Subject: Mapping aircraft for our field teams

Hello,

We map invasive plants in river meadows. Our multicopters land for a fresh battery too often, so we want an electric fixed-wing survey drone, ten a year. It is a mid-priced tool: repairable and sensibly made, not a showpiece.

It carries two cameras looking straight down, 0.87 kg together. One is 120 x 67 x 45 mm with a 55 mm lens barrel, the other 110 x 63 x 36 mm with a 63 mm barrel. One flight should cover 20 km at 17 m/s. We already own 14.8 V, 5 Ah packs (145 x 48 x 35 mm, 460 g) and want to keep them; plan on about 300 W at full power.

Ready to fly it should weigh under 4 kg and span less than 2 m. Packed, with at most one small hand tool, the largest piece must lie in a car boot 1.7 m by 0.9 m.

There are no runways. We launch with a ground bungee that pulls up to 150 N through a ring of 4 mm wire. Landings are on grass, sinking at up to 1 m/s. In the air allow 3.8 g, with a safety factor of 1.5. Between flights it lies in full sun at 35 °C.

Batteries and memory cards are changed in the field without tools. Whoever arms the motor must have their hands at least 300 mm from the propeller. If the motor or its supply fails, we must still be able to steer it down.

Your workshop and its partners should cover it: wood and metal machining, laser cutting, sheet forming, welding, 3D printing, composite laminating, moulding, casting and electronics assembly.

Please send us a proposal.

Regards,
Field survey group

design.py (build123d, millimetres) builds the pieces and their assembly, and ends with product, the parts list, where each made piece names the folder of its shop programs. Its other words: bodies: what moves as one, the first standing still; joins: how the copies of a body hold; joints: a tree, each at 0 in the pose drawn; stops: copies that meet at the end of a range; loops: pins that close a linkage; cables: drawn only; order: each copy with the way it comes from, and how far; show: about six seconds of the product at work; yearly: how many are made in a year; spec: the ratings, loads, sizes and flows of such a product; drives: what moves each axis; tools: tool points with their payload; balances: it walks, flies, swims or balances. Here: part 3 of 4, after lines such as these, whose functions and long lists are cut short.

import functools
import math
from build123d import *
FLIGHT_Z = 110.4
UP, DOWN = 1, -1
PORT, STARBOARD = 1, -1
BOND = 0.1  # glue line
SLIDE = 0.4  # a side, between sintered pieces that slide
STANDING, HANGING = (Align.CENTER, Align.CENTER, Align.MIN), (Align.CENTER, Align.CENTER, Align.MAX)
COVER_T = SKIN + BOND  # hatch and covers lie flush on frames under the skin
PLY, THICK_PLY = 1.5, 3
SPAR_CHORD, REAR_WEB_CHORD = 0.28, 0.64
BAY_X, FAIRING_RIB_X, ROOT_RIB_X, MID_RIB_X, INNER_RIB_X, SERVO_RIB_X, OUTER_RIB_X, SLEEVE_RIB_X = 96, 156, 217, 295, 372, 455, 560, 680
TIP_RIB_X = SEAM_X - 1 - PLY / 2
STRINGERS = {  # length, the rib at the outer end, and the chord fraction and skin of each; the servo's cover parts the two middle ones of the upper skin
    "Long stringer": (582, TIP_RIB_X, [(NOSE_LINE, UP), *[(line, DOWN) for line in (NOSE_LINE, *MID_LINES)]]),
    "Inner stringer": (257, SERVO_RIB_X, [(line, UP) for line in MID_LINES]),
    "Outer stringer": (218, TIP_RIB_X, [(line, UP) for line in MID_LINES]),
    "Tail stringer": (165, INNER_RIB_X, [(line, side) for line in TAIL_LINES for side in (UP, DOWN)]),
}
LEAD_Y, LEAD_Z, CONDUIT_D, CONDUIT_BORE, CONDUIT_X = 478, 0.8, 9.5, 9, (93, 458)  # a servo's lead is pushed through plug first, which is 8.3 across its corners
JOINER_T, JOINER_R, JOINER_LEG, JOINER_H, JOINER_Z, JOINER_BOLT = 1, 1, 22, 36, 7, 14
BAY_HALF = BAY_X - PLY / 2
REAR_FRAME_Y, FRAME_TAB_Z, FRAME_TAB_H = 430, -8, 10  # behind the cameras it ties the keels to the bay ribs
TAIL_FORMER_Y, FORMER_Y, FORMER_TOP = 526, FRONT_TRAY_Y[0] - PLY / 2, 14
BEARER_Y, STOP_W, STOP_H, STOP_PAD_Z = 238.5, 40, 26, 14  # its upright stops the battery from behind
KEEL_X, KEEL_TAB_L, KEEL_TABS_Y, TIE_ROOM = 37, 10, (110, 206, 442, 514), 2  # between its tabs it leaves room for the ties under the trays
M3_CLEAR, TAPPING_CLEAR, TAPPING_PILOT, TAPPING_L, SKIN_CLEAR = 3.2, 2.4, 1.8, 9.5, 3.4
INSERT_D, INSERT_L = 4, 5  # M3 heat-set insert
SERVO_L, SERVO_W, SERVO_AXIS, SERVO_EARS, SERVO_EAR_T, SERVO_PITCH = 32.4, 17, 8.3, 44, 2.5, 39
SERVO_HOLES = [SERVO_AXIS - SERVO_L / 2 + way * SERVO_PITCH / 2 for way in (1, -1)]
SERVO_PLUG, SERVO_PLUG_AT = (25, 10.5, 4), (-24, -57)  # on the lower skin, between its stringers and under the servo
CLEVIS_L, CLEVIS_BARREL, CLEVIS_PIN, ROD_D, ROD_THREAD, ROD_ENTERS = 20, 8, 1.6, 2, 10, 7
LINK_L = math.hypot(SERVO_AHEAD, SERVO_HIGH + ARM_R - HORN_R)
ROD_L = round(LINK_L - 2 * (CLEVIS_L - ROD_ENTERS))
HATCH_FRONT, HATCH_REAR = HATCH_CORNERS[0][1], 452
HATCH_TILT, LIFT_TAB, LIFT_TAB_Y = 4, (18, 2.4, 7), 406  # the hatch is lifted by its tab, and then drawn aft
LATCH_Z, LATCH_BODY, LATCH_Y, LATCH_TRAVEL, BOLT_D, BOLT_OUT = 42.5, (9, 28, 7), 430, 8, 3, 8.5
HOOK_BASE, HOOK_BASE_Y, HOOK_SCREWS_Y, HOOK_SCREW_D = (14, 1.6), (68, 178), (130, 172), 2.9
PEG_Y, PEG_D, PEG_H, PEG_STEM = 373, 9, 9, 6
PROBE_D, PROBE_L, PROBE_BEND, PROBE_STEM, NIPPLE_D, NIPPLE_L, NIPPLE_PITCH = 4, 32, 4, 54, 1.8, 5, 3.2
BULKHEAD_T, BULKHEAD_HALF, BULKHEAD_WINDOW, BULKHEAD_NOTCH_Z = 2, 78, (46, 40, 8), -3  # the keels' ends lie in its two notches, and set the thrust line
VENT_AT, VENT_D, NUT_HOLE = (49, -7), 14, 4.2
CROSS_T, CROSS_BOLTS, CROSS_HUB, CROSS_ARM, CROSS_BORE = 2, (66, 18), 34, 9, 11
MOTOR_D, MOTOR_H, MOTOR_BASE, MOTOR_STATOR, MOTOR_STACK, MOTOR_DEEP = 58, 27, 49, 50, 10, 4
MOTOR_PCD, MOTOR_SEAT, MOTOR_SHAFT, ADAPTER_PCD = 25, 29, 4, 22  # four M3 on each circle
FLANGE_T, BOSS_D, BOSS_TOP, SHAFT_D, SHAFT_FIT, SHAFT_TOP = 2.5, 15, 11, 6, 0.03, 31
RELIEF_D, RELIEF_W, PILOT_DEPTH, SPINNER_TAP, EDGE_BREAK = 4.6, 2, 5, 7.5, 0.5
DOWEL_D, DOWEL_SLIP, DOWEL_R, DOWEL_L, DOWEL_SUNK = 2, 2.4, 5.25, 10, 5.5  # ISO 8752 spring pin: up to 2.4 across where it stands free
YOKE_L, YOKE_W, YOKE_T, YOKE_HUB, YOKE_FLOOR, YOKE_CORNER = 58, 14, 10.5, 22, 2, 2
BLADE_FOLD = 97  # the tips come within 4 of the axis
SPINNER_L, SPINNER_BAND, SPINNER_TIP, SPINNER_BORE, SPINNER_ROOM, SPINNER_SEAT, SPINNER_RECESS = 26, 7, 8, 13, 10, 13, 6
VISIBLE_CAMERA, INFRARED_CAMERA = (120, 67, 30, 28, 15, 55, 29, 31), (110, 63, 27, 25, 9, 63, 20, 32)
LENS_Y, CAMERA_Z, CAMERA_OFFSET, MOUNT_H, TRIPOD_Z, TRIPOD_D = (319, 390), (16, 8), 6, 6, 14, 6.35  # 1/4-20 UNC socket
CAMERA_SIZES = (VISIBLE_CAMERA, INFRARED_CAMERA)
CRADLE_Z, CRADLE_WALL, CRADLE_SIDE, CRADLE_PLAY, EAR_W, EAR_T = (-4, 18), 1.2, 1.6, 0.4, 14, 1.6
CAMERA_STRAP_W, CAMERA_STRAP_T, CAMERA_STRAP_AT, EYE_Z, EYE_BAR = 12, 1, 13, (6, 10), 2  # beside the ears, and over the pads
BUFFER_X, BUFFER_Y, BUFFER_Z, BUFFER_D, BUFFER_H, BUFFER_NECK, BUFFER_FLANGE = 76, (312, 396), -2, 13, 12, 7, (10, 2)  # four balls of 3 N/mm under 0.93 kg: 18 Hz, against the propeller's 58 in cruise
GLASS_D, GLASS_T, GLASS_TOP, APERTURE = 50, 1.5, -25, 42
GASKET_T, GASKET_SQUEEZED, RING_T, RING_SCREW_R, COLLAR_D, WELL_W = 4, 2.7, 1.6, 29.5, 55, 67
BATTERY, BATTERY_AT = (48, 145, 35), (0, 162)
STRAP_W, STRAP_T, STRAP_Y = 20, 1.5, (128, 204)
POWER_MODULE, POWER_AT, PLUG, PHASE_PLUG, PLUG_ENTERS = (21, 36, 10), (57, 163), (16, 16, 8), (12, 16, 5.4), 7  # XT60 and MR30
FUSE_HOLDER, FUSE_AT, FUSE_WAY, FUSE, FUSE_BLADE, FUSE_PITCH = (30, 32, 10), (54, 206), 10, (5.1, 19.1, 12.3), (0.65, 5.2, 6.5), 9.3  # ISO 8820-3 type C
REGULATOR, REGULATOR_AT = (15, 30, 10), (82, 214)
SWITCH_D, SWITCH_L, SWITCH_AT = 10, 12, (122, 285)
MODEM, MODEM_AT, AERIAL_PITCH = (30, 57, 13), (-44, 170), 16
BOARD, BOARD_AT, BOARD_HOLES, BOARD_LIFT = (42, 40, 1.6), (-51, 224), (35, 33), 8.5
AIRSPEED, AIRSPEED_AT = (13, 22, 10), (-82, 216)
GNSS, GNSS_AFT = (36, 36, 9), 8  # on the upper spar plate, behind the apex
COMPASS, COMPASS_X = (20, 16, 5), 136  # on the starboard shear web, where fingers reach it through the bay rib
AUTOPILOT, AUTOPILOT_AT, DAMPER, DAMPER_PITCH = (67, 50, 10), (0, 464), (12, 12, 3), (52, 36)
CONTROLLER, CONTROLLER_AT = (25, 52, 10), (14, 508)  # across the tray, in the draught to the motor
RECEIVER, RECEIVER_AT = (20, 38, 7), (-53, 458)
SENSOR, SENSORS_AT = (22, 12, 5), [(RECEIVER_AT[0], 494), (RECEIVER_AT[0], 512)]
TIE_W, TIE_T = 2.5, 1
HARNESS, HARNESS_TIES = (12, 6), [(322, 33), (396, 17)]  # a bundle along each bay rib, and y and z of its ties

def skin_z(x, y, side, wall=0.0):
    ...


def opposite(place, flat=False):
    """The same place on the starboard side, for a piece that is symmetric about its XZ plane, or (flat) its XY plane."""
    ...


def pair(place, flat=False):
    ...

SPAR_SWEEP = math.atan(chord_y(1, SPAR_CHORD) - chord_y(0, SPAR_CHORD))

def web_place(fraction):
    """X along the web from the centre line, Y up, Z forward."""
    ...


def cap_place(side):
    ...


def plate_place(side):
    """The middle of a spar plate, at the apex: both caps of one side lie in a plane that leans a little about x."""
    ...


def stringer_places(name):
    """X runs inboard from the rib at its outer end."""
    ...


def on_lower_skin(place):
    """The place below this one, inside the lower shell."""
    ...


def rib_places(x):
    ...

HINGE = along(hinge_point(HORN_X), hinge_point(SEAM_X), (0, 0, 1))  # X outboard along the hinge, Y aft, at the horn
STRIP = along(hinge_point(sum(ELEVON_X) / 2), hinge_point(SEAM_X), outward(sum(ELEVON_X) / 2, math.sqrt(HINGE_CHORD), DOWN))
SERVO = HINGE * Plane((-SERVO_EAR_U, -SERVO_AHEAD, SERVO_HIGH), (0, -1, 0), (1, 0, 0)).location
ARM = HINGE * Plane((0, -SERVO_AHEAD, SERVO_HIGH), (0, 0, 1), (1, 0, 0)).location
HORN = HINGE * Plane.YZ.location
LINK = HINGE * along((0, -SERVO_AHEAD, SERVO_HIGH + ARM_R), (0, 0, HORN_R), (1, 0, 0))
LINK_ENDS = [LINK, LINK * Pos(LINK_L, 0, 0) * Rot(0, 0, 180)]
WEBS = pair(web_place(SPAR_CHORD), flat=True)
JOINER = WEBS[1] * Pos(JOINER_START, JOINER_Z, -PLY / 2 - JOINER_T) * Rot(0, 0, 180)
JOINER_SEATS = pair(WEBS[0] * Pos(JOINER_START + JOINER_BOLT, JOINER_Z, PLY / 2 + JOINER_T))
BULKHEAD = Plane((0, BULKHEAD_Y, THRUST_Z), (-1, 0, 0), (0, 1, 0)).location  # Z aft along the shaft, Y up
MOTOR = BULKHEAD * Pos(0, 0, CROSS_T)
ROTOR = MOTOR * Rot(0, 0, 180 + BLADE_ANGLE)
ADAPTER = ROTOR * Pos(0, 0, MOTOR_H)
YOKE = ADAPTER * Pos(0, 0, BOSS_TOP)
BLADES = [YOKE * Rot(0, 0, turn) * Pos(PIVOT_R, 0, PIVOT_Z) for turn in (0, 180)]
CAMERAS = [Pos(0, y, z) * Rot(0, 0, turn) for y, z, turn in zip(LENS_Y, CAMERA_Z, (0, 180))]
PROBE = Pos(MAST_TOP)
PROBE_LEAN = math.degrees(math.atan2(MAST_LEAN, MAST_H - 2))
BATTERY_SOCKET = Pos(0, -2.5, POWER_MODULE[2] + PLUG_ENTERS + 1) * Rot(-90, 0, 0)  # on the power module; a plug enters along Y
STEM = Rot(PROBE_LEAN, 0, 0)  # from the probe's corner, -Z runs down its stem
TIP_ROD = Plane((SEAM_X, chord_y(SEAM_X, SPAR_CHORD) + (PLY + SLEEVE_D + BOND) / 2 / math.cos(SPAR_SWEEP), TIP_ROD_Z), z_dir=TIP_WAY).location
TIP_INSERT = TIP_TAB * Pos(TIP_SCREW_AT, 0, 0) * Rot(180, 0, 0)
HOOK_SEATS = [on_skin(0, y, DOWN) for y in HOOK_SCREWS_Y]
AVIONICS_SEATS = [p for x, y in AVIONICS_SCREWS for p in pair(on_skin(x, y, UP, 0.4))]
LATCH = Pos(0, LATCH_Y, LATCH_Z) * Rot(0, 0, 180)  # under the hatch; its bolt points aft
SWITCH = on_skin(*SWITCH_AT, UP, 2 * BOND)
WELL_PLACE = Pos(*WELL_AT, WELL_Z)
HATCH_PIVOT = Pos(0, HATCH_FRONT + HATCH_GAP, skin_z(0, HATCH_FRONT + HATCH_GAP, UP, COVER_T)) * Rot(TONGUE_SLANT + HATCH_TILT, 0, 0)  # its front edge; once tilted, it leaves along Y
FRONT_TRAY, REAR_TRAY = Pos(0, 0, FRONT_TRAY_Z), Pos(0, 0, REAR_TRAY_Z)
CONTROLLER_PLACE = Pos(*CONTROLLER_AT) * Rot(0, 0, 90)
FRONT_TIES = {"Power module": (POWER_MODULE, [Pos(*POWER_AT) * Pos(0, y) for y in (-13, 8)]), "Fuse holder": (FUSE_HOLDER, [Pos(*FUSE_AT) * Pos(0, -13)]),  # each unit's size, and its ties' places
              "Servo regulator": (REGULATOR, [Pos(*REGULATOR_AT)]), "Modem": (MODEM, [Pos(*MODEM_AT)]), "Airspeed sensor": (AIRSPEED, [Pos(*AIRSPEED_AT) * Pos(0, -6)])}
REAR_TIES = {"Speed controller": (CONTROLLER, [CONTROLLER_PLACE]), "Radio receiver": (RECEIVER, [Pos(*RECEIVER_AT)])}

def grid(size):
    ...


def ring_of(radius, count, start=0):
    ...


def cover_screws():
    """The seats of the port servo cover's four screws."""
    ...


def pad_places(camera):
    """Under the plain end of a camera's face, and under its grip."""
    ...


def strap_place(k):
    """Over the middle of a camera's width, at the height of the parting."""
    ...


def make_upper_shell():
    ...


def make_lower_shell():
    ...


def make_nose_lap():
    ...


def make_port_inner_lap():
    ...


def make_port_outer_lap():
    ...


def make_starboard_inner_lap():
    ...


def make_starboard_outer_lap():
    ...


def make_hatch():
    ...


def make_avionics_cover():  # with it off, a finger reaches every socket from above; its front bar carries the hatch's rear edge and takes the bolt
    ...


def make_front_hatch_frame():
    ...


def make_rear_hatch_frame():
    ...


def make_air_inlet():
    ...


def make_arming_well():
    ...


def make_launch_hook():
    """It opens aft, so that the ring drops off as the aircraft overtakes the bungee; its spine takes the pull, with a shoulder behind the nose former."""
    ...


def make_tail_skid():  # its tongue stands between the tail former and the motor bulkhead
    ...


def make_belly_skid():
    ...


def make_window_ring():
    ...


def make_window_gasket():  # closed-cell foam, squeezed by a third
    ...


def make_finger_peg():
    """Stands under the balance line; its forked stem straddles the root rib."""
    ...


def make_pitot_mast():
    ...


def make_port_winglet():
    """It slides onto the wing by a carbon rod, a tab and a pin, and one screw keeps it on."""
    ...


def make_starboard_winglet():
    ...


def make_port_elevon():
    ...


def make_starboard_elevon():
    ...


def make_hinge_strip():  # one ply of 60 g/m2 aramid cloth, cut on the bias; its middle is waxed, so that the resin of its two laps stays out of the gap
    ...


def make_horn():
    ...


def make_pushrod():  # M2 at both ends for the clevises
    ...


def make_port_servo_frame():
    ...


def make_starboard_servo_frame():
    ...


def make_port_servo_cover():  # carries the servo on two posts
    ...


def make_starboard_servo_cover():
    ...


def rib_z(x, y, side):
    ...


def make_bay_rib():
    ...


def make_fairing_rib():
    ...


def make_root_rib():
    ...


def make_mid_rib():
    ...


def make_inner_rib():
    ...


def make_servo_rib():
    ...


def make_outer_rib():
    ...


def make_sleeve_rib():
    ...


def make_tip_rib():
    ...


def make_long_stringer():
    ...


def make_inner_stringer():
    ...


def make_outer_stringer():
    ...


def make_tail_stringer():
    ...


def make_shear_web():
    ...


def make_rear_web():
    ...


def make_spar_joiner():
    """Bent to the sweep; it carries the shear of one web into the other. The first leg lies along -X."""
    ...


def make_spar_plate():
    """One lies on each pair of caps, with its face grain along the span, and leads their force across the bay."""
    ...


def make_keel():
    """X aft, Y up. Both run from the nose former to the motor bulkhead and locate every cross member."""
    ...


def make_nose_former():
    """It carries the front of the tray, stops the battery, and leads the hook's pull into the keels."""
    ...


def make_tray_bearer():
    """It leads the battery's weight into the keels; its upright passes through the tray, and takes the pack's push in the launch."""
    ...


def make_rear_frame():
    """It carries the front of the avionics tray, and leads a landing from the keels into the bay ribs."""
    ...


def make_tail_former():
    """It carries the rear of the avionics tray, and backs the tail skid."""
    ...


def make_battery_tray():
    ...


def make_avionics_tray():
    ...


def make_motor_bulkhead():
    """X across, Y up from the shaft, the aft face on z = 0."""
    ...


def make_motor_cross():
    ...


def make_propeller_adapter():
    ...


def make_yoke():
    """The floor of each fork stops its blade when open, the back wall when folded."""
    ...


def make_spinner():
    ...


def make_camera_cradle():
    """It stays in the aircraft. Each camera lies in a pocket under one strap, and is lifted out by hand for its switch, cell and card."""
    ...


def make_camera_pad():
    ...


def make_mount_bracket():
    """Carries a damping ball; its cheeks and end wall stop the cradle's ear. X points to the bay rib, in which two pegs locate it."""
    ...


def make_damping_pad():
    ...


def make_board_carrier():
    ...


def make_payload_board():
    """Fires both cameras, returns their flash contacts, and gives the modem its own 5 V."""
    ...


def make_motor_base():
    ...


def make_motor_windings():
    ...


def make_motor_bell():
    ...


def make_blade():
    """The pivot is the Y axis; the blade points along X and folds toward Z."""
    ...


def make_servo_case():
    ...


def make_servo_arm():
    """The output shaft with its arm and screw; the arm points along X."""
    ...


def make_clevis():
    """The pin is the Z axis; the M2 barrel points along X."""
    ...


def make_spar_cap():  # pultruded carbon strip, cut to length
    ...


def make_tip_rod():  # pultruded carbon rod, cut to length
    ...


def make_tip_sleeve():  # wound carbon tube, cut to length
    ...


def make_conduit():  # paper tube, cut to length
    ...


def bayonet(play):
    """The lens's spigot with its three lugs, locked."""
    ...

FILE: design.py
def camera_body(sizes):
    """Looks along -Z from its face on z = 0; its base lies toward -Y."""
    width, height, depth, grip_w, grip_d, _, _, lens_high = sizes
    middle = (CAMERA_OFFSET, height / 2 - lens_high)
    with BuildPart() as body:
        with BuildSketch():
            with Locations(middle):
                RectangleRounded(width, height, 5)
        extrude(amount=depth)
        with BuildSketch():
            with Locations((CAMERA_OFFSET + (width - grip_w) / 2, middle[1])):
                RectangleRounded(grip_w, height - 8, 5)
        extrude(amount=-grip_d)
        fillet(body.edges().group_by(Axis.Z)[0], 4)
        Cylinder(27, MOUNT_H, align=HANGING)
        add(bayonet(0.02), mode=Mode.SUBTRACT)
        with Locations((middle[0] - 14, middle[1] - 6, depth)):  # screen and control wheel
            Box(72, 42, 1.2, mode=Mode.SUBTRACT)
            with Locations((54, 0)):
                Cylinder(8, 2)
        with Locations(Pos(0, -lens_high, TRIPOD_Z) * Rot(90, 0, 0)):
            Hole(TRIPOD_D / 2, 7)
    return body.part


def lens(sizes):
    diameter, length = sizes[5:7]
    with BuildPart() as barrel:
        with Locations((0, 0, -MOUNT_H)):
            Cylinder(diameter / 2 - 1, length, align=HANGING)
            with Locations((0, 0, -length / 2)):  # focus ring
                Cylinder(diameter / 2, length / 3)
        with Locations(Pos(0, 0, -MOUNT_H - length) * Rot(180, 0, 0)):
            CounterBoreHole(9, 19.5, 2, 4)
        add(bayonet(0))
    return barrel.part


def make_visible_camera():
    return camera_body(VISIBLE_CAMERA)


def make_visible_lens():
    return lens(VISIBLE_CAMERA)


def make_infrared_camera():
    return camera_body(INFRARED_CAMERA)


def make_infrared_lens():
    return lens(INFRARED_CAMERA)


def make_window_glass():
    with BuildPart() as glass:
        Cylinder(GLASS_D / 2, GLASS_T, align=HANGING)
    return glass.part


def make_rubber_mount():
    """A hollow silicone ball; a flange at each end is pulled through a hole in bracket and ear."""
    collar, neck = BUFFER_FLANGE[0] / 2, BUFFER_NECK / 2
    with BuildPart() as mount:
        with BuildSketch(Plane.XZ):
            with BuildLine():
                end = [(collar, 0), (neck, 0), (neck, -EAR_T), (collar, -EAR_T), (collar - 1, -EAR_T - BUFFER_FLANGE[1]), (0, -EAR_T - BUFFER_FLANGE[1])]
                Polyline(*end, *[(r, BUFFER_H - z) for r, z in end[::-1]])
                ThreePointArc((collar, 0), (BUFFER_D / 2, BUFFER_H / 2), (collar, BUFFER_H))
            make_face()
        revolve(axis=Axis.Z)
        with Locations((0, 0, BUFFER_H / 2)):
            Sphere(BUFFER_D / 2 - 1.8, mode=Mode.SUBTRACT)
        Hole(BUFFER_NECK / 2 - 1.5)
    return mount.part


def camera_strap(k):
    """Over a camera's back and down through both eyes, under which its ends are folded back."""
    width, _, depth = CAMERA_SIZES[k][:3]
    wall, top, t = width / 2 + CRADLE_PLAY + CRADLE_WALL, CAMERA_Z[k] + depth, CAMERA_STRAP_T
    fold = wall + t + SLIDE + EYE_BAR
    with BuildPart() as strap:
        with BuildSketch(Plane.XZ):
            Polygon((0, top), (width / 2, top), (wall, CRADLE_Z[1]), (wall, EYE_Z[0] - t), (fold + t, EYE_Z[0] - t), (fold + t, EYE_Z[1] + 3), (fold, EYE_Z[1] + 3), (fold, EYE_Z[0]),
                    (wall + t, EYE_Z[0]), (wall + t, CRADLE_Z[1]), (width / 2 + t, top + t / 2), (width / 2 + t / 2, top + t), (0, top + t), align=None)
            mirror(about=Plane.YZ)
        extrude(amount=CAMERA_STRAP_W / 2, both=True)
    return strap.part


def make_visible_strap():
    return camera_strap(0)


def make_infrared_strap():
    return camera_strap(1)


def unit(size, sockets=(), corner=1.5):
    """A cased unit standing on z = 0, with its sockets (x, y, z of the middle, and three sizes)."""
    with BuildPart() as case:
        with BuildSketch():
            RectangleRounded(*size[:2], corner)
        extrude(amount=size[2])
        chamfer(case.edges().group_by(Axis.Z)[-1], corner / 2)
        for x, y, z, *box in sockets:
            with Locations((x, y, z)):
                Box(*box)
    return case.part


def make_battery():
    with BuildPart() as pack:
        Box(*BATTERY, align=STANDING)
        fillet(pack.edges(), 2)
    return pack.part


def band(width, height, thick, long):
    """A closed band round a unit and its tray; the tray's top is z = 0."""
    with BuildPart() as loop:
        with BuildSketch(Plane.XZ):
            with Locations((0, (height - PLY) / 2)):
                RectangleRounded(width + 2 * thick, height + PLY + 2 * thick, thick + 0.3)
                RectangleRounded(width, height + PLY, 0.3, mode=Mode.SUBTRACT)
        extrude(amount=long / 2, both=True)
    return loop.part


def make_battery_strap():
    return band(*BATTERY[::2], STRAP_T, STRAP_W)


def make_cable_tie(width, height):
    with BuildPart() as tie:
        add(band(width, height, TIE_T, TIE_W))
        with Locations((0, 0, height)):  # head
            Box(5, 4.7, 3.6, align=STANDING)
    return tie.part


def mouth(size, turn=0):
    """Where a plug meets the front end of a unit, or (turned by 180) its rear end."""
    return Rot(0, 0, turn) * Pos(0, -size[1] / 2, size[2] / 2)


def make_power_module():
    """Its XT60 socket faces up: the tray takes the push, and two ties the pull."""
    with BuildPart() as module:
        add(unit(POWER_MODULE, [(0, 14, POWER_MODULE[2] + 2, 9, 5, 4)]))
        with Locations(BATTERY_SOCKET):
            Box(PLUG[0], PLUG_ENTERS + 2, PLUG[2], align=(Align.CENTER, Align.MIN, Align.CENTER))
            Box(PLUG[0] - 2, 2 * PLUG_ENTERS, PLUG[2] - 2, mode=Mode.SUBTRACT)
    return module.part


def make_arming_socket():
    """An XT60 socket; its mouth is the origin, and looks along -Y."""
    with BuildPart() as socket:
        Box(*PLUG, align=(Align.CENTER, Align.MIN, Align.CENTER))
        Box(PLUG[0] - 2, 2 * PLUG_ENTERS, PLUG[2] - 2, mode=Mode.SUBTRACT)
    return socket.part


def make_arming_plug():
    """An XT60 plug whose two poles are joined by a loop, which is also its grip."""
    with BuildPart() as plug:
        add(make_plug(PLUG))
        with BuildSketch(Plane.XZ.offset(PLUG[1] - PLUG_ENTERS)):
            with Locations((4, 0)):
                Circle(1.75)
        revolve(axis=Axis((0, PLUG_ENTERS - PLUG[1], 0), (0, 0, -1)), revolution_arc=180)
    return plug.part


def make_plug(size):
    """Keyed by two bevelled corners; it enters along Y."""
    with BuildPart() as plug:
        Box(size[0], size[1] - PLUG_ENTERS, size[2], align=(Align.CENTER, Align.MAX, Align.CENTER))
        chamfer(plug.edges().filter_by(Axis.Y).group_by(Axis.X)[0], 1)
        Box(size[0] - 2, PLUG_ENTERS, size[2] - 1.96, align=(Align.CENTER, Align.MIN, Align.CENTER))
    return plug.part


def make_servo_plug():  # plug and socket drawn as one
    with BuildPart() as plug:
        Box(*SERVO_PLUG, align=STANDING)
        chamfer(plug.edges().filter_by(Axis.X).group_by(Axis.Z)[-1], 0.8)
    return plug.part


def make_servo_regulator():
    return unit(REGULATOR)


def make_fuse_holder():
    with BuildPart() as holder:
        add(unit(FUSE_HOLDER))
        with Locations(*[(k * FUSE_WAY, way * FUSE_PITCH / 2, FUSE_HOLDER[2]) for k in (-1, 0, 1) for way in (1, -1)]):
            Box(FUSE_BLADE[0] - 0.04, FUSE_BLADE[1], FUSE_BLADE[2] + 0.5, align=HANGING, mode=Mode.SUBTRACT)
    return holder.part


def make_fuse():
    with BuildPart() as fuse:
        Box(*FUSE, align=STANDING)
        chamfer(fuse.edges().group_by(Axis.Z)[-1], 0.6)
        with Locations(*[(0, way * FUSE_PITCH / 2) for way in (1, -1)]):
            Box(*FUSE_BLADE, align=HANGING)
    return fuse.part


def make_arming_switch():
    with BuildPart() as switch:
        Cylinder(SWITCH_D / 2 + 2, 1.2, align=STANDING)  # bezel
        Cylinder(SWITCH_D / 2 - 1, 2.5, align=STANDING)
        fillet(switch.edges().group_by(Axis.Z)[-1], 0.8)
        Cylinder(SWITCH_D / 2, SWITCH_L, align=HANGING)
    return switch.part


def make_speed_controller():  # its two sockets hang on short leads, and are drawn in its ends
    with BuildPart() as controller:
        add(unit(CONTROLLER))
        for turn, plug in ((0, PLUG), (180, PHASE_PLUG)):
            with Locations(mouth(CONTROLLER, turn)):
                Box(plug[0] - 2, 2 * PLUG_ENTERS, plug[2] - 2, mode=Mode.SUBTRACT)
    return controller.part


AUTOPILOT_PORTS, AUTOPILOT_REAR_PORTS = [-18, -9, 0, 14], [-18, -6, 6, 18]  # keyed sockets along each side, and along the rear


def make_autopilot():
    width, depth, height = AUTOPILOT
    return unit(AUTOPILOT, [(way * (width / 2 - 4), y, height + 2, 8, 7.5, 6) for way in (1, -1) for y in AUTOPILOT_PORTS]
                + [(x, depth / 2 - 4, height + 2, 7.5, 8, 6) for x in AUTOPILOT_REAR_PORTS] + [(0, -6, height, 14, 14, 3)], 3)


def make_modem():
    with BuildPart() as modem:
        add(unit(MODEM, [(0, MODEM[1] / 2 - 4, MODEM[2] + 1, 20, 5, 3)]))
        with Locations(*[Pos(way * AERIAL_PITCH / 2, -MODEM[1] / 2, MODEM[2] / 2) * Rot(90, 0, 0) for way in (1, -1)]):  # RP-SMA sockets
            Cylinder(TRIPOD_D / 2, 5, align=STANDING)
    return modem.part


def make_modem_aerial():
    """A stub on a right-angle RP-SMA plug, whose mouth is the origin and looks along Y."""
    with BuildPart() as aerial:
        with BuildSketch(Plane.XZ):
            RegularPolygon(4, 6, major_radius=False)
        extrude(amount=12)
        with Locations((0, -9, 0)):
            Cylinder(3, 36, align=STANDING)
        fillet(aerial.edges().group_by(Axis.Z)[-1], 2)
        with Locations(Rot(-90, 0, 0)):
            Hole(TRIPOD_D / 2, 5)
    return aerial.part


def make_receiver():
    with BuildPart() as receiver:
        add(unit(RECEIVER, [(0, RECEIVER[1] / 2 - 3, RECEIVER[2], 16, 5, 2)]))
        with Locations(Pos(-8, RECEIVER[1] / 2, RECEIVER[2] - 1.5) * Rot(-80, 0, 0)):  # quarter-wave aerial
            Cylinder(0.6, 32, align=STANDING)
            Sphere(1)
    return receiver.part


def make_telemetry_module():
    return unit(SENSOR)


def make_airspeed_sensor():
    with BuildPart() as sensor:
        add(unit(AIRSPEED))
        with Locations(*[Pos(x, AIRSPEED[1] / 2, AIRSPEED[2] / 2) * Rot(-90, 0, 0) for x in (-2.5, 2.5)]):
            Cylinder(1, 4, align=STANDING)
    return sensor.part


def make_satellite_receiver():
    return unit((*GNSS[:2], GNSS[2] - 4), [(0, 0, GNSS[2] - 2, 25, 25, 4)], 4)


def make_magnetometer():
    return unit(COMPASS)


def make_pitot_probe():
    """From its corner the nose points along -Y and the stem down the mast; total and static pressure each have a passage to a nipple."""
    def run(inward, start, end):
        """A line through the bend, inward from the middle."""
        corner = Vector(0, -inward * math.tan(math.radians(45 - PROBE_LEAN / 2)), -inward)
        with BuildLine() as path:
            FilletPolyline((0, -start, -inward), corner, (STEM * Pos(0, -inward, -end)).position, radius=PROBE_BEND - inward)
        return path.line

    static, ports = 1.2, PROBE_L - 12
    with BuildPart() as probe:
        with BuildSketch(Plane.XZ.offset(PROBE_L)):
            Circle(PROBE_D / 2)
        sweep(path=run(0, PROBE_L, PROBE_STEM - 1))
        fillet(probe.edges().group_by(Axis.Y)[0], 1.2)
        with BuildSketch(Plane(STEM * Pos(0, -NIPPLE_PITCH / 2 + 0.2, -PROBE_STEM))):
            RectangleRounded(PROBE_D, PROBE_D + NIPPLE_PITCH + 0.4, 1)
        extrude(amount=5)
        with Locations(*[STEM * Pos(0, -y, -PROBE_STEM) for y in (0, NIPPLE_PITCH)]):
            Cylinder(NIPPLE_D / 2, NIPPLE_L, align=HANGING)
        for inward, d, start, end in ((0, 1, PROBE_L, PROBE_STEM + NIPPLE_L), (static, 0.8, ports + 1, PROBE_STEM - 2)):
            with BuildSketch(Plane.XZ.offset(start) * Pos(0, -inward)):
                Circle(d / 2)
            sweep(path=run(inward, start, end), mode=Mode.SUBTRACT)
        with Locations(Pos(0, -ports, -static) * Rot(0, 90, 0)):
            Cylinder(0.3, PROBE_D, mode=Mode.SUBTRACT)
        with Locations(STEM * Pos(0, -NIPPLE_PITCH, 3.5 - PROBE_STEM)):
            Cylinder(0.5, NIPPLE_L + 3.5, align=HANGING, mode=Mode.SUBTRACT)
            with Locations((0, (NIPPLE_PITCH - static) / 2, -0.6)):
                Box(0.6, NIPPLE_PITCH - static, 0.8, mode=Mode.SUBTRACT)
    return probe.part


def make_latch_body():
    with BuildPart() as body:
        Box(*LATCH_BODY)
        with Locations(Plane.XZ.offset(LATCH_BODY[1] / 2)):
            Hole(BOLT_D / 2 + 0.05, LATCH_BODY[1] / 2 + BOLT_D + LATCH_TRAVEL)
        with BuildSketch():
            with Locations((0, LATCH_TRAVEL / 2)):
                SlotCenterToCenter(LATCH_TRAVEL, BOLT_D - 0.5, rotation=90)
        extrude(amount=LATCH_BODY[2], mode=Mode.SUBTRACT)
    return body.part


def make_latch_bolt():
    with BuildPart() as bolt:
        with Locations(Pos(0, BOLT_D, 0) * Rot(90, 0, 0)):
            Cylinder(BOLT_D / 2, BOLT_D + LATCH_BODY[1] / 2 + BOLT_OUT, align=STANDING)
        chamfer(bolt.edges().group_by(Axis.Y)[0], 0.6)
        Cylinder(BOLT_D / 2 - 0.3, skin_z(0, LATCH_Y, UP) - LATCH_Z + 6, align=STANDING)  # thumb pin
        fillet(bolt.edges().group_by(Axis.Z)[-1], 0.8)
    return bolt.part


# ======================================================================= Standard parts
def screw(d, length, head_d, head_h, crown, key):
    with BuildPart() as part:
        Cylinder(head_d / 2, head_h, align=STANDING)
        fillet(part.edges().group_by(Axis.Z)[-1], crown)
        Cylinder(d / 2, length, align=HANGING)
        chamfer(part.edges().group_by(Axis.Z)[0], d / 8)
        with BuildSketch(Plane.XY.offset(head_h)):
            if key:
                RegularPolygon(key / 2, 6, major_radius=False)
            else:
                Rectangle(d, 0.5)
                Rectangle(0.5, d)
        extrude(amount=-head_h / 2, mode=Mode.SUBTRACT)
    return part.part


def nut(d, flats, height, collar=0.0):
    with BuildPart() as part:
        with BuildSketch():
            RegularPolygon(flats / 2, 6, major_radius=False)
        extrude(amount=height)
        if collar:
            Cylinder(0.46 * flats, height + collar, align=STANDING)
        Hole(d / 2)
    return part.part


def bush(bore, *steps):
    """Round steps (diameter, from z, to z) about one bore."""
    with BuildPart() as part:
        for d, z0, z1 in steps:
            with Locations((0, 0, z0)):
                Cylinder(d / 2, z1 - z0, align=STANDING)
        Hole(bore / 2)
    return part.part

def make_drive_pin():
    with BuildPart() as pin:
        Cylinder(DOWEL_D / 2, DOWEL_L, align=STANDING)
        chamfer(pin.edges().filter_by(GeomType.CIRCLE), 0.45, 0.2)
        Hole(DOWEL_D / 2 - 0.4)
        Box(DOWEL_D, 0.24, DOWEL_L, align=(Align.MIN, Align.CENTER, Align.MIN), mode=Mode.SUBTRACT)  # the slot lies in the line of the load
    return pin.part


def make_button_screw(length):
    return screw(3, length, 5.7, 1.65, 1.4, 2)


def make_cap_screw(length):
    return screw(3, length, 5.5, 3, 0.3, 2.5)


def make_tapping_screw():
    return screw(2.2, TAPPING_L, 4.2, 1.8, 0.8, 0)


def make_hook_screw():
    return screw(HOOK_SCREW_D, TAPPING_L, 5.5, 2.4, 1, 0)


# ======================================================================= Where the small things sit
BOARD_PLACE = FRONT_TRAY * Pos(*BOARD_AT, BOARD_LIFT)
WINDOWS = [Pos(0, y, GLASS_TOP) for y in LENS_Y]
BUFFERS = [p for y in BUFFER_Y for p in pair(Pos(BUFFER_X, y, BUFFER_Z))]
STOP_PADS = [FRONT_TRAY * Pos(x, BEARER_Y - THICK_PLY / 2, STOP_PAD_Z) * Rot(90, 0, 0) for x in (-STOP_W / 4, STOP_W / 4)]
FUSES = [FRONT_TRAY * Pos(*FUSE_AT, FUSE_HOLDER[2]) * Pos(k * FUSE_WAY, 0) for k in (0, 1, -1)]  # motor, servos, payload
ARMING_PLACE = WELL_PLACE * Rot(-90, 0, 0)
HARNESS_PLACES = [p for y, z in HARNESS_TIES for p in pair(Plane((BAY_HALF, y, z), (0, 0, 1), (-1, 0, 0)).location)]
PIVOTS = [blade * Pos(0, YOKE_W / 2, 0) * Rot(-90, 0, 0) for blade in BLADES]
COVER_SEATS = [p for seat in cover_screws() for p in pair(seat)]
SERVO_SEATS = [p for x in SERVO_HOLES for p in pair(SERVO * Pos(x, 0, SERVO_EAR_T))]
PEG = Pos(ROOT_RIB_X, PEG_Y, rib_z(ROOT_RIB_X, PEG_Y, DOWN) - BOND)
PLUG_PLACE = FRONT_TRAY * Pos(*POWER_AT) * BATTERY_SOCKET
SUPPLY_PLUG, MOTOR_PLUG = (REAR_TRAY * CONTROLLER_PLACE * mouth(CONTROLLER, turn) for turn in (0, 180))
SERVO_PLUG_PLACE = on_lower_skin(HINGE * Pos(*SERVO_PLUG_AT))
GNSS_PLACE = plate_place(UP) * Pos(0, GNSS_AFT, THICK_PLY / 2)
COMPASS_PLACE = opposite(WEBS[0] * Pos(COMPASS_X / math.cos(SPAR_SWEEP), JOINER_Z, -PLY / 2) * Rot(180, 0, 0))
AIR = Pos(0, 0, FLIGHT_Z)


def copies(shape, *places):
    return [AIR * place * shape for place in places]


def ties_round(name):
    size, places = {**FRONT_TIES, **REAR_TIES}[name]
    return copies(make_cable_tie(*size[::2]), *[(FRONT_TRAY if name in FRONT_TIES else REAR_TRAY) * place for place in places])


if __name__ == "__main__":
    tapping_screw, short_button, long_button, locknut = make_tapping_screw(), make_button_screw(6), make_button_screw(8), nut(3, 5.5, 2.4, 1.6)
    assembly = Compound(children=[
        AIR * make_lower_shell(),  # Lower shell-1
        AIR * make_upper_shell(),  # Upper shell-1
        AIR * make_nose_lap(),  # Nose lap-1
        AIR * make_port_inner_lap(),  # Port inner lap-1
        AIR * make_starboard_inner_lap(),  # Starboard inner lap-1
        AIR * make_port_outer_lap(),  # Port outer lap-1
        AIR * make_starboard_outer_lap(),  # Starboard outer lap-1
        AIR * make_hatch(),  # Hatch-1
        AIR * make_front_hatch_frame(),  # Front hatch frame-1
        AIR * make_rear_hatch_frame(),  # Rear hatch frame-1
        AIR * make_avionics_cover(),  # Avionics cover-1
        *copies(tapping_screw, *AVIONICS_SEATS),  # Avionics cover screw
        AIR * LATCH * make_latch_body(),  # Latch body-1
        AIR * LATCH * make_latch_bolt(),  # Latch bolt-1
        AIR * make_port_winglet(),  # Port winglet-1
        AIR * make_starboard_winglet(),  # Starboard winglet-1
        *copies(make_tip_rod(), *pair(TIP_ROD)),  # Tip rod
        *copies(make_tip_sleeve(), *pair(TIP_ROD * Pos(0, 0, -EDGE_BREAK * 3))),  # Tip sleeve
        *copies(bush(3, (INSERT_D, -INSERT_L, 0)), *pair(TIP_INSERT)),  # Winglet insert
        *copies(short_button, *pair(TIP_INSERT * Pos(0, 0, COVER_T))),  # Winglet screw
        AIR * make_air_inlet(),  # Air inlet-1
        AIR * make_launch_hook(),  # Launch hook-1
        *copies(make_hook_screw(), *HOOK_SEATS),  # Hook screw
        AIR * make_tail_skid(),  # Tail skid-1
        AIR * make_belly_skid(),  # Belly skid-1
        *copies(make_finger_peg(), *pair(PEG)),  # Finger peg
        AIR * make_pitot_mast(),  # Pitot mast-1
        AIR * PROBE * make_pitot_probe(),  # Pitot probe-1
        *copies(make_shear_web(), *WEBS),  # Shear web
        *copies(make_spar_cap(), *pair(cap_place(UP)), *pair(cap_place(DOWN))),  # Spar cap
        *copies(make_rear_web(), *pair(web_place(REAR_WEB_CHORD), flat=True)),  # Rear web
        AIR * JOINER * make_spar_joiner(),  # Spar joiner-1
        *copies(long_button, *JOINER_SEATS),  # Joiner screw
        *copies(bush(3.2, (7, 0, 0.5)), *[p * Rot(180, 0, 0) * Pos(0, 0, JOINER_T + PLY) for p in JOINER_SEATS]),  # Joiner washer
        *copies(locknut, *[p * Rot(180, 0, 0) * Pos(0, 0, JOINER_T + PLY + 0.5) for p in JOINER_SEATS]),  # Joiner nut
        *copies(make_spar_plate(), plate_place(UP), plate_place(DOWN)),  # Spar plate
        *copies(make_keel(), *rib_places(KEEL_X)),  # Keel
        *copies(make_bay_rib(), *rib_places(BAY_X)),  # Bay rib
        *copies(make_fairing_rib(), *rib_places(FAIRING_RIB_X)),  # Fairing rib
        *copies(make_root_rib(), *rib_places(ROOT_RIB_X)),  # Root rib
        *copies(make_mid_rib(), *rib_places(MID_RIB_X)),  # Mid rib
        *copies(make_inner_rib(), *rib_places(INNER_RIB_X)),  # Inner rib
        *copies(make_servo_rib(), *rib_places(SERVO_RIB_X)),  # Servo rib
        *copies(make_outer_rib(), *rib_places(OUTER_RIB_X)),  # Outer rib
        *copies(make_sleeve_rib(), *rib_places(SLEEVE_RIB_X)),  # Sleeve rib
        *copies(make_tip_rib(), *rib_places(TIP_RIB_X)),  # Tip rib
        *copies(make_long_stringer(), *stringer_places("Long stringer")),  # Long stringer
        *copies(make_inner_stringer(), *stringer_places("Inner stringer")),  # Inner stringer
        *copies(make_outer_stringer(), *stringer_places("Outer stringer")),  # Outer stringer
        *copies(make_tail_stringer(), *stringer_places("Tail stringer")),  # Tail stringer
        *copies(make_conduit(), *pair(Plane.YZ.location * Pos(LEAD_Y, LEAD_Z, CONDUIT_X[0]))),  # Conduit
        AIR * Plane.XZ.offset(-FORMER_Y).location * make_nose_former(),  # Nose former-1
        AIR * Plane.XZ.offset(-BEARER_Y).location * make_tray_bearer(),  # Tray bearer-1
        AIR * Plane.XZ.offset(-REAR_FRAME_Y).location * make_rear_frame(),  # Rear frame-1
        AIR * Plane.XZ.offset(-TAIL_FORMER_Y).location * make_tail_former(),  # Tail former-1
        AIR * FRONT_TRAY * make_battery_tray(),  # Battery tray-1
        AIR * REAR_TRAY * make_avionics_tray(),  # Avionics tray-1
        AIR * make_port_elevon(),  # Port elevon-1
        AIR * make_starboard_elevon(),  # Starboard elevon-1
        *copies(make_hinge_strip(), *pair(STRIP)),  # Hinge strip
        *copies(make_horn(), *pair(HORN, flat=True)),  # Horn
        *copies(make_pushrod(), *pair(LINK * Pos((LINK_L - ROD_L) / 2, 0, 0) * Rot(0, 90, 0))),  # Pushrod
        *copies(make_clevis(), *[p for end in LINK_ENDS for p in pair(end)]),  # Clevis
        *copies(nut(ROD_D, 4, 1.6), *[p for end in LINK_ENDS for p in pair(end * Plane.YZ.offset(CLEVIS_L).location)]),  # Clevis nut
        *copies(make_servo_case(), *pair(SERVO)),  # Servo case
        *copies(make_servo_arm(), *pair(ARM)),  # Servo arm
        *copies(tapping_screw, *SERVO_SEATS),  # Servo screw
        *copies(make_servo_plug(), *pair(SERVO_PLUG_PLACE)),  # Servo plug
        AIR * make_port_servo_frame(),  # Port servo frame-1
        AIR * make_starboard_servo_frame(),  # Starboard servo frame-1
        AIR * make_port_servo_cover(),  # Port servo cover-1
        AIR * make_starboard_servo_cover(),  # Starboard servo cover-1
        *copies(tapping_screw, *COVER_SEATS),  # Cover screw
        AIR * BULKHEAD * make_motor_bulkhead(),  # Motor bulkhead-1
        *copies(bush(3, (NUT_HOLE + 0.04, -1.5, 0), (5.6, 0, 1.5)), *[BULKHEAD * Pos(x, y, -BULKHEAD_T) * Rot(180, 0, 0) for x, y in grid(CROSS_BOLTS)]),  # Press nut
        AIR * BULKHEAD * make_motor_cross(),  # Motor cross-1
        *copies(short_button, *[MOTOR * Pos(x, y) for x, y in grid(CROSS_BOLTS)]),  # Cross screw
        AIR * MOTOR * make_motor_base(),  # Motor base-1
        AIR * MOTOR * make_motor_windings(),  # Motor windings-1
        AIR * ROTOR * make_motor_bell(),  # Motor bell-1
        *copies(short_button, *[BULKHEAD * Pos(x, y) * Rot(180, 0, 0) for x, y in ring_of(MOTOR_PCD / 2, 4)]),  # Motor screw
        AIR * ADAPTER * make_propeller_adapter(),  # Propeller adapter-1
        *copies(short_button, *[ADAPTER * Pos(x, y, FLANGE_T) for x, y in ring_of(ADAPTER_PCD / 2, 4, 45)]),  # Adapter screw
        AIR * YOKE * Pos(0, DOWEL_R, -DOWEL_SUNK) * make_drive_pin(),  # Drive pin-1
        AIR * YOKE * make_yoke(),  # Yoke-1
        AIR * YOKE * Pos(0, 0, YOKE_T) * nut(SHAFT_D, 10, 5.2, 1.8),  # Yoke nut-1
        AIR * YOKE * Pos(0, 0, YOKE_T) * make_spinner(),  # Spinner-1
        AIR * YOKE * Pos(0, 0, YOKE_T + SPINNER_SEAT) * make_cap_screw(10),  # Spinner screw-1
        *copies(make_blade(), *BLADES),  # Blade
        *copies(make_cap_screw(20), *PIVOTS),  # Pivot screw
        *copies(locknut, *[p * Rot(180, 0, 0) * Pos(0, 0, YOKE_W) for p in PIVOTS]),  # Pivot nut
        *copies(make_window_gasket(), *[p * Pos(0, 0, -GLASS_T - GASKET_T) for p in WINDOWS]),  # Window gasket
        *copies(make_window_glass(), *WINDOWS),  # Window glass
        *copies(make_window_ring(), *WINDOWS),  # Window ring
        *copies(tapping_screw, *[p * Pos(x, y, RING_T) for p in WINDOWS for x, y in ring_of(RING_SCREW_R, 3, -90)]),  # Window screw
        *copies(make_mount_bracket(), *BUFFERS),  # Mount bracket
        *copies(make_rubber_mount(), *BUFFERS),  # Rubber mount
        AIR * make_camera_cradle(),  # Camera cradle-1
        *copies(make_camera_pad(), *[p * pad for p, sizes in zip(CAMERAS, CAMERA_SIZES) for pad in pad_places(sizes)]),  # Camera pad
        AIR * CAMERAS[0] * make_visible_camera(),  # Visible camera-1
        AIR * CAMERAS[0] * make_visible_lens(),  # Visible lens-1
        AIR * CAMERAS[1] * make_infrared_camera(),  # Infrared camera-1
        AIR * CAMERAS[1] * make_infrared_lens(),  # Infrared lens-1
        AIR * strap_place(0) * make_visible_strap(),  # Visible strap-1
        AIR * strap_place(1) * make_infrared_strap(),  # Infrared strap-1
        AIR * FRONT_TRAY * Pos(*BATTERY_AT) * make_battery(),  # Battery-1
        *copies(make_battery_strap(), *[FRONT_TRAY * Pos(0, y) for y in STRAP_Y]),  # Battery strap
        AIR * PLUG_PLACE * make_plug(PLUG),  # Battery plug-1
        AIR * FRONT_TRAY * Pos(*POWER_AT) * make_power_module(),  # Power module-1
        AIR * FRONT_TRAY * Pos(*FUSE_AT) * make_fuse_holder(),  # Fuse holder-1
        AIR * FUSES[0] * make_fuse(),  # Fuse-1
        AIR * FUSES[1] * make_fuse(),  # Servo fuse-1
        AIR * FUSES[2] * make_fuse(),  # Payload fuse-1
        AIR * FRONT_TRAY * Pos(*REGULATOR_AT) * make_servo_regulator(),  # Servo regulator-1
        AIR * make_arming_well(),  # Arming well-1
        AIR * ARMING_PLACE * make_arming_socket(),  # Arming socket-1
        AIR * ARMING_PLACE * make_arming_plug(),  # Arming plug-1
        AIR * SWITCH * make_arming_switch(),  # Arming switch-1
        AIR * FRONT_TRAY * Pos(*MODEM_AT) * make_modem(),  # Modem-1
        *copies(make_modem_aerial(), *[FRONT_TRAY * Pos(MODEM_AT[0] + way * AERIAL_PITCH / 2, MODEM_AT[1] - MODEM[1] / 2, MODEM[2] / 2) for way in (1, -1)]),  # Modem aerial
        AIR * FRONT_TRAY * Pos(*BOARD_AT) * make_board_carrier(),  # Board carrier-1
        AIR * BOARD_PLACE * make_payload_board(),  # Payload board-1
        *copies(tapping_screw, *[BOARD_PLACE * Pos(x, y, BOARD[2]) for x, y in grid(BOARD_HOLES)]),  # Board screw
        AIR * FRONT_TRAY * Pos(*AIRSPEED_AT) * make_airspeed_sensor(),  # Airspeed sensor-1
        AIR * GNSS_PLACE * make_satellite_receiver(),  # Satellite receiver-1
        AIR * COMPASS_PLACE * make_magnetometer(),  # Magnetometer-1
        *copies(make_damping_pad(), *[REAR_TRAY * Pos(*AUTOPILOT_AT) * Pos(x, y) for x, y in grid(DAMPER_PITCH)], *STOP_PADS),  # Damping pad
        AIR * REAR_TRAY * Pos(*AUTOPILOT_AT, DAMPER[2]) * make_autopilot(),  # Autopilot-1
        AIR * REAR_TRAY * CONTROLLER_PLACE * make_speed_controller(),  # Speed controller-1
        AIR * SUPPLY_PLUG * make_plug(PLUG),  # Controller plug-1
        AIR * MOTOR_PLUG * make_plug(PHASE_PLUG),  # Motor plug-1
        AIR * REAR_TRAY * Pos(*RECEIVER_AT) * make_receiver(),  # Radio receiver-1
        AIR * REAR_TRAY * Pos(*SENSORS_AT[0]) * make_telemetry_module(),  # Variometer-1
        AIR * REAR_TRAY * Pos(*SENSORS_AT[1]) * make_telemetry_module(),  # Temperature module-1
        *ties_round("Power module"),  # Power module tie
        *ties_round("Fuse holder"),  # Fuse holder tie
        *ties_round("Servo regulator"),  # Servo regulator tie
        *ties_round("Modem"),  # Modem tie
        *ties_round("Airspeed sensor"),  # Airspeed sensor tie
        *ties_round("Speed controller"),  # Speed controller tie
        *ties_round("Radio receiver"),  # Radio receiver tie
        *copies(make_cable_tie(*HARNESS), *HARNESS_PLACES),  # Harness tie
    ])


# ======================================================================= The product
def point(place):
    return [round(v, 3) for v in (AIR * place).position]


def way(place, axis="z"):
    return [round(v, 5) for v in getattr(Plane(place), axis + "_dir")]


def made(name, material, finish, **more):
    return {name: {"folder": name.lower().replace(" ", "_"), "material": material, "finish": finish, **more}}


def bought(name, sold_as, material, finish, grams, **more):
    return {name: {"bought": sold_as, "material": material, "finish": finish, "grams": grams, **more}}


def standard(size, *names):
    return {name: {"bought": size} for name in names}


def thread(male, d, pitch, start, end):
    return {"male": male, "d": d, "pitch": pitch, "from": list(start), "to": list(end)}


def named(name, *numbers):
    return [f"{name}-{n}" for n in numbers]


def all_of(name, count):
    return named(name, *range(1, count + 1))


def put(names, source, travel, **more):
    return {"put": [names] if isinstance(names, str) else names, "from": list(source), "travel": travel, **more}


def bonded(name, *others):
    return [[name, other, "glue"] for other in others]


def back(direction):
    return [-v for v in direction]


ABOVE, BELOW, AFT, AHEAD = (0, 0, 1), (0, 0, -1), (0, 1, 0), (0, -1, 0)
BLUE, YELLOW, WHITE, BLACK = "#a9cdf0 paint", "#e2b912 paint", "white plastic", "black plastic"
RIB_NAMES = ["Fairing rib", "Root rib", "Mid rib", "Inner rib", "Servo rib", "Outer rib", "Sleeve rib", "Tip rib"]
LAPS = ["Nose lap", *[f"{side} {reach} lap" for side in ("Port", "Starboard") for reach in ("inner", "outer")]]
CROSS_MEMBERS = ["Nose former", "Tray bearer", "Rear frame", "Tail former"]
FUSE_NAMES = ["Fuse-1", "Servo fuse-1", "Payload fuse-1"]
SIDES = [(1, "Port", PORT), (2, "Starboard", STARBOARD)]
MOTOR_NAME = "brushless outrunner motor 5010, 390 KV, 14.8 V, 30 A"
SERVO_NAME = "digital mini hobby servo 32 g, metal gears, 0.54 N m, 6 V"
LATCH_NAME = "spring-loaded canopy latch, bolt 3"
VISIBLE_NAME, INFRARED_NAME = "mirrorless camera 24 MP with 21 mm f/4 lens", "mirrorless camera 24 MP, near infrared, with 20 mm f/2.8 lens"

pieces = {
    **made("Lower shell", "ASA", YELLOW), **made("Upper shell", "ASA", BLUE),
    **made("Hatch", "PA12", BLUE), **made("Avionics cover", "PA12", BLUE), **made("Front hatch frame", "PA12", BLACK), **made("Rear hatch frame", "PA12", BLACK),
    **made("Port winglet", "PA12", "white paint"), **made("Starboard winglet", "PA12", "white paint"),
    **made("Port elevon", "PA12", BLUE), **made("Starboard elevon", "PA12", BLUE),
    **made("Port servo cover", "PA12", BLUE), **made("Starboard servo cover", "PA12", BLUE),
    **made("Port servo frame", "PA12", BLACK), **made("Starboard servo frame", "PA12", BLACK),
    **made("Air inlet", "PA12", BLACK), **made("Belly skid", "PA12", BLACK), **made("Finger peg", "PA12", BLACK),
    **made("Launch hook", "PA12", BLACK), **made("Tail skid", "PA12", YELLOW), **made("Arming well", "PA12", BLACK),
    **made("Pitot mast", "PA12", "light grey plastic"), **made("Window ring", "PA12", BLACK),
    **{k: v for name in [*LAPS, "Camera cradle", "Mount bracket", "Board carrier"] for k, v in made(name, "PA12", WHITE).items()},
    **{k: v for name in ["Bay rib", *RIB_NAMES, "Shear web", "Rear web", "Spar plate", "Keel", *CROSS_MEMBERS, "Battery tray", "Avionics tray"]
       for k, v in made(name, "plywood", "plywood").items()},
    **{k: v for name in STRINGERS for k, v in made(name, "spruce", "spruce").items()},
    **made("Spar joiner", "aluminium 5052-H32", "aluminium"), **made("Motor cross", "aluminium 6061-T6", "black anodised aluminium"),
    **made("Propeller adapter", "aluminium 7075-T6", "anodised aluminium"), **made("Yoke", "aluminium 7075-T6", "anodised aluminium"),
    **made("Spinner", "acetal (POM)", BLACK), **made("Pushrod", "stainless steel 304", "stainless steel"),
    **made("Motor bulkhead", "phenolic laminate", BLACK), **made("Horn", "phenolic laminate", "#b9b27a plastic"),
    **made("Hinge strip", "fabric", "#d9b93a fabric", flexible=True),  # aramid cloth, dry along the hinge line
    **made("Window gasket", "foam", "black foam"), **made("Camera pad", "foam", "dark grey foam"), **made("Damping pad", "foam", "dark grey foam"),
    **made("Payload board", "FR4", "green"),
    **bought("Spar cap", "pultruded carbon strip 6 x 1", "carbon fibre", BLACK, 7.3),
    **bought("Tip rod", "pultruded carbon rod 5", "carbon fibre", BLACK, 4), **bought("Tip sleeve", "wound carbon tube 7, for a 5 mm rod", "carbon fibre", BLACK, 2.2),
    **bought("Conduit", "spiral-wound paper tube 9.5 x 9, waxed inside", "kraft paper", "#b58c5a card", 2.2),
    **bought("Motor base", MOTOR_NAME, "aluminium 7075", "black anodised", 18,
             threads=[thread(False, 3, 0.5, (x, y, 0), (x, y, MOTOR_DEEP)) for x, y in ring_of(MOTOR_PCD / 2, 4)]),
    **bought("Motor windings", MOTOR_NAME, "copper on silicon steel", "copper", 50),
    **bought("Motor bell", MOTOR_NAME, "aluminium and steel", "grey anodised", 42,
             threads=[thread(False, 3, 0.5, (x, y, MOTOR_H), (x, y, MOTOR_H - MOTOR_DEEP)) for x, y in ring_of(ADAPTER_PCD / 2, 4, 45)]),
    **bought("Blade", "folding propeller blade 14 x 12, carbon, root 8", "carbon-filled PA6", BLACK, 12),
    **bought("Servo case", SERVO_NAME, "pa6, glass-filled", BLACK, 30), **bought("Servo arm", SERVO_NAME, "pom on steel", WHITE, 2),
    **bought("Clevis", "spring steel clevis clip M2, pin 1.6", "spring steel", "zinc steel", 0.9, flexible=True,
             threads=[thread(False, ROD_D, 0.4, (CLEVIS_L, 0, 0), (CLEVIS_L - CLEVIS_BARREL, 0, 0))]),
    **bought("Latch body", LATCH_NAME, "pa6", BLACK, 1.5), **bought("Latch bolt", LATCH_NAME, "brass", "brass", 1.8),
    **bought("Pitot probe", "pitot-static probe 4 mm, L-shaped, with two nipples", "aluminium", "aluminium", 2.5),
    **bought("Window glass", "filter glass 50 x 1.5", "glass", "clear", 7.4),
    **bought("Rubber mount", "hollow silicone damping ball for camera mounts, 13 x 12, for 7 mm holes, 250 g, 3 N/mm", "silicone rubber", "blue rubber", 1.2, flexible=True),
    **{k: v for kind, name, sizes, grams in (("Visible", VISIBLE_NAME, VISIBLE_CAMERA, (344, 174)), ("Infrared", INFRARED_NAME, INFRARED_CAMERA, (283, 69))) for k, v in {
        **bought(f"{kind} camera", name, "pc", BLACK, grams[0], threads=[thread(False, TRIPOD_D, 1.27, (0, -sizes[7], TRIPOD_Z), (0, 7 - sizes[7], TRIPOD_Z))]),
        **bought(f"{kind} lens", name, "aluminium and glass", "black anodised", grams[1])}.items()},
    **{k: v for kind in ("Visible", "Infrared") for k, v in bought(f"{kind} strap", "hook-and-loop strap 12 x 250", "fabric", "black fabric", 2, flexible=True).items()},
    **bought("Battery", "lithium polymer battery pack 4S, 14.8 V, 5 Ah, 25 C, with balance lead", "lithium polymer", "#2a4f9c plastic", 460),
    **bought("Battery strap", "hook-and-loop strap 20 x 250", "fabric", "black fabric", 3, flexible=True),
    **bought("Battery plug", "XT60 battery plug, 60 A", "pa6", "yellow plastic", 3.5),
    **bought("Controller plug", "XT60 battery plug, 60 A", "pa6", "yellow plastic", 3.5),
    **bought("Motor plug", "MR30 plug, three poles, 30 A", "pa6", "yellow plastic", 1.5),
    **bought("Servo plug", "keyed servo plug and socket, three poles at 2.54, 3 A", "pbt", BLACK, 0.8),
    **bought("Arming socket", "XT60 socket, 60 A", "pa6", "yellow plastic", 3.5), **bought("Arming plug", "XT60 arming plug with wire loop, 60 A", "pa6", "red plastic", 4.5),
    **bought("Fuse holder", "holder for three blade fuses with a common feed, 40 A", "pa6", BLACK, 11), **bought("Fuse", "blade fuse ATO 30 A, 32 V", "pc and zinc", "green plastic", 1.4),
    **bought("Servo fuse", "blade fuse ATO 3 A, 32 V", "pc and zinc", "violet plastic", 1.2), **bought("Payload fuse", "blade fuse ATO 2 A, 32 V", "pc and zinc", "grey plastic", 1.2),
    **bought("Servo regulator", "switching regulator module for servos, 2S to 6S in, 5.5 V 5 A out", "FR4", "#2a4f9c plastic", 11),
    **bought("Power module", "power module 60 A with XT60 socket, current sensor and 5.3 V 3 A regulator", "FR4", BLACK, 16),
    **bought("Arming switch", "arming push switch with lamp, 3.3 V", "pa6", "red plastic", 2),
    **bought("Speed controller", "brushless speed controller 44 A, 2S to 6S, with brake, low-voltage cut-off and 5.5 V 3 A switching regulator", "FR4", "#c9c9c9 plastic", 44),
    **{k: v for name in [*FRONT_TIES, *REAR_TIES, "Harness"] for k, v in bought(f"{name} tie", "cable tie 2.5 x 160, nylon, 80 N", "pa66", "natural white nylon", 0.3, flexible=True).items()},
    **bought("Autopilot", "autopilot flight controller module 67 x 50, 5 V 1.5 W, with inertial and pressure sensors", "FR4", "#1f2a24 plastic", 20),
    **bought("Modem", "radio modem 868 MHz, 5 V 0.8 A", "FR4", "#9aa3a8 plastic", 15,
             threads=[thread(True, TRIPOD_D, 0.706, (x, -MODEM[1] / 2, MODEM[2] / 2), (x, -MODEM[1] / 2 - 5, MODEM[2] / 2)) for x in (AERIAL_PITCH / 2, -AERIAL_PITCH / 2)]),
    **bought("Modem aerial", "stub antenna 868 MHz, right-angle RP-SMA", "brass and pvc", BLACK, 4, threads=[thread(False, TRIPOD_D, 0.706, (0, 0, 0), (0, -5, 0))]),
    **bought("Radio receiver", "radio-control receiver 2.4 GHz, 5 V", "FR4", "#d8d8d8 plastic", 8),
    **bought("Variometer", "telemetry variometer module, 5 V", "FR4", "#d8d8d8 plastic", 4),
    **bought("Temperature module", "telemetry temperature sensor module, 5 V", "FR4", "#d8d8d8 plastic", 4),
    **bought("Airspeed sensor", "digital airspeed sensor module, I2C, 5 V", "FR4", "#1d5c3a plastic", 4),
    **bought("Satellite receiver", "GNSS receiver module with patch antenna, 5 V", "FR4", "#c9b79a plastic", 17),
    **bought("Magnetometer", "magnetometer module, I2C, 5 V", "FR4", "#1d5c3a plastic", 2),
    **bought("Press nut", "broaching nut M3 for laminate, knurled shank, hole 4.2", "steel", "tinned steel", 0.3, threads=[thread(False, 3, 0.5, (0, 0, 1.5), (0, 0, -1.5))]),
    **bought("Drive pin", "slotted spring pin ISO 8752 2 x 10, heavy duty, 2.82 kN", "spring steel", "oiled spring steel", 0.15, flexible=True),
    **standard("TAPPING 2.2x9.5", "Servo screw", "Cover screw", "Avionics cover screw", "Window screw", "Board screw"), **standard("TAPPING 2.9x9.5", "Hook screw"),
    **standard("ISO7380 M3x6", "Motor screw", "Cross screw", "Adapter screw", "Winglet screw"),  # those of the drive, and the spinner's screw, take a medium thread locker
    **standard("ISO7380 M3x8", "Joiner screw"),
    **standard("ISO4762 M3x10", "Spinner screw"), **standard("ISO4762 M3x20", "Pivot screw"),
    **standard("ISO10511 M3", "Joiner nut", "Pivot nut"), **standard("ISO7040 M6", "Yoke nut"), **standard("ISO4032 M2", "Clevis nut"),
    **standard("ISO7089 M3", "Joiner washer"), **standard("INSERT M3x5", "Winglet insert"),
}

bodies = {
    "airframe": ["Lower shell-1"],
    "propeller": ["Motor bell-1", "Propeller adapter-1", *all_of("Adapter screw", 4), "Drive pin-1", "Yoke-1", "Yoke nut-1", "Spinner-1", "Spinner screw-1",
                  *all_of("Pivot screw", 2), *all_of("Pivot nut", 2)],
    "blade 1": ["Blade-1"], "blade 2": ["Blade-2"],
    "hatch": ["Hatch-1", "Latch body-1"], "latch bolt": ["Latch bolt-1"],
}
joins = [
    *bonded("Lower shell-1", "Upper shell-1", *[f"{name}-1" for name in [*LAPS, *CROSS_MEMBERS]], "Air inlet-1", "Launch hook-1", "Belly skid-1", "Tail skid-1", "Motor bulkhead-1", "Pitot mast-1"),
    *bonded("Upper shell-1", *[f"{name}-1" for name in LAPS], "Front hatch frame-1", "Rear hatch frame-1", "Arming well-1", "Motor bulkhead-1", "Pitot mast-1"),
    *bonded("Rear hatch frame-1", "Front hatch frame-1"), *bonded("Hatch-1", "Latch body-1"), *bonded("Arming well-1", "Arming socket-1"),
    *bonded("Spar joiner-1", *all_of("Shear web", 2)),
    *bonded("Spar plate-1", *named("Spar cap", 1, 2), *all_of("Bay rib", 2)), *bonded("Spar plate-2", *named("Spar cap", 3, 4), *all_of("Bay rib", 2)),
    *bonded("Battery tray-1", "Nose former-1", "Tray bearer-1", "Board carrier-1"), *bonded("Avionics tray-1", "Rear frame-1", "Tail former-1"),
    *bonded("Tail skid-1", "Tail former-1", "Motor bulkhead-1"), *bonded("Launch hook-1", "Nose former-1"),
    *bonded("Camera cradle-1", *all_of("Camera pad", 4)), *bonded("Tray bearer-1", *named("Damping pad", 5, 6)),
    *bonded("Upper shell-1", "Arming switch-1"), *bonded("Pitot mast-1", "Pitot probe-1"),  # a dab of silicone, which lets go for a change
    *bonded("Avionics tray-1", *all_of("Damping pad", 4), "Variometer-1", "Temperature module-1"),  # double-sided tape that peels off
    *bonded("Autopilot-1", *all_of("Damping pad", 4)), *bonded("Lower shell-1", *all_of("Servo plug", 2)),  # the same tape
    *bonded("Spar plate-1", "Satellite receiver-1"), *bonded("Shear web-2", "Magnetometer-1"),  # the same tape
    *[[strap, other, "tie"] for strap in all_of("Battery strap", 2) for other in ("Battery-1", "Battery tray-1")],  # hook and loop, opened at each change of battery
    *[[f"{kind} strap-1", other, "tie"] for kind in ("Visible", "Infrared") for other in (f"{kind} camera-1", "Camera cradle-1")],  # hook and loop too
    *[[tie, other, "tie"] for tray, ties in (("Battery tray-1", FRONT_TIES), ("Avionics tray-1", REAR_TIES)) for name, (_, places) in ties.items()
      for tie in all_of(f"{name} tie", len(places)) for other in (f"{name}-1", tray)],
    *[[f"Rubber mount-{k}", other, "snap"] for k in range(1, 5) for other in (f"Mount bracket-{k}", "Camera cradle-1")],
    *[[name, "Motor bulkhead-1", "press"] for name in all_of("Press nut", 4)],  # the knurl is 4.7 across and cuts into the hole; it is drawn smooth
    ["Battery plug-1", "Power module-1", "press"], ["Arming plug-1", "Arming socket-1", "press"],  # sprung contacts grip them; they pull out by hand
    *[[fuse, "Fuse holder-1", "press"] for fuse in FUSE_NAMES], *[[plug, "Speed controller-1", "press"] for plug in ("Controller plug-1", "Motor plug-1")],  # sprung contacts too
    ["Drive pin-1", "Propeller adapter-1", "press"],
]

joints = [
    {"name": "propeller", "type": "hinge", "on": "airframe", "moves": "propeller", "at": point(MOTOR), "axis": way(MOTOR)},
    *[{"name": f"blade {k}", "type": "hinge", "on": "propeller", "moves": f"blade {k}", "at": point(place), "axis": back(way(place, "y")), "range": [0, BLADE_FOLD],
       "holds_by": "load"} for k, place in enumerate(BLADES, 1)],  # spin opens a blade, the airstream folds it
    {"name": "hatch", "type": "turn-slide", "on": "airframe", "moves": "hatch", "at": point(HATCH_PIVOT), "axis": way(HATCH_PIVOT, "y"), "about": [1, 0, 0],
     "range": {"turn": [0, HATCH_TILT], "slide": [0, HATCH_REAR - HATCH_FRONT]}, "after": {"latch": LATCH_TRAVEL, "hatch.turn": HATCH_TILT}, "comes_out": True,
     "holds_by": ["Latch bolt-1", "Avionics cover-1"]},  # it is free once its tongue has left the frame; the rest of the slide lifts it clear
    {"name": "latch", "type": "slide", "on": "hatch", "moves": "latch bolt", "at": point(LATCH), "axis": list(AHEAD), "range": [0, LATCH_TRAVEL],
     "holds_by": ["Latch body-1", "Latch bolt-1"]},  # the spring inside the latch
]
stops = [{"joint": f"blade {k}", "at": at, "between": [f"Blade-{k}", "Yoke-1"]} for k in (1, 2) for at in (0, BLADE_FOLD)]
stops += [{"joint": "latch", "at": at, "between": ["Latch bolt-1", "Latch body-1"]} for at in (0, LATCH_TRAVEL)]
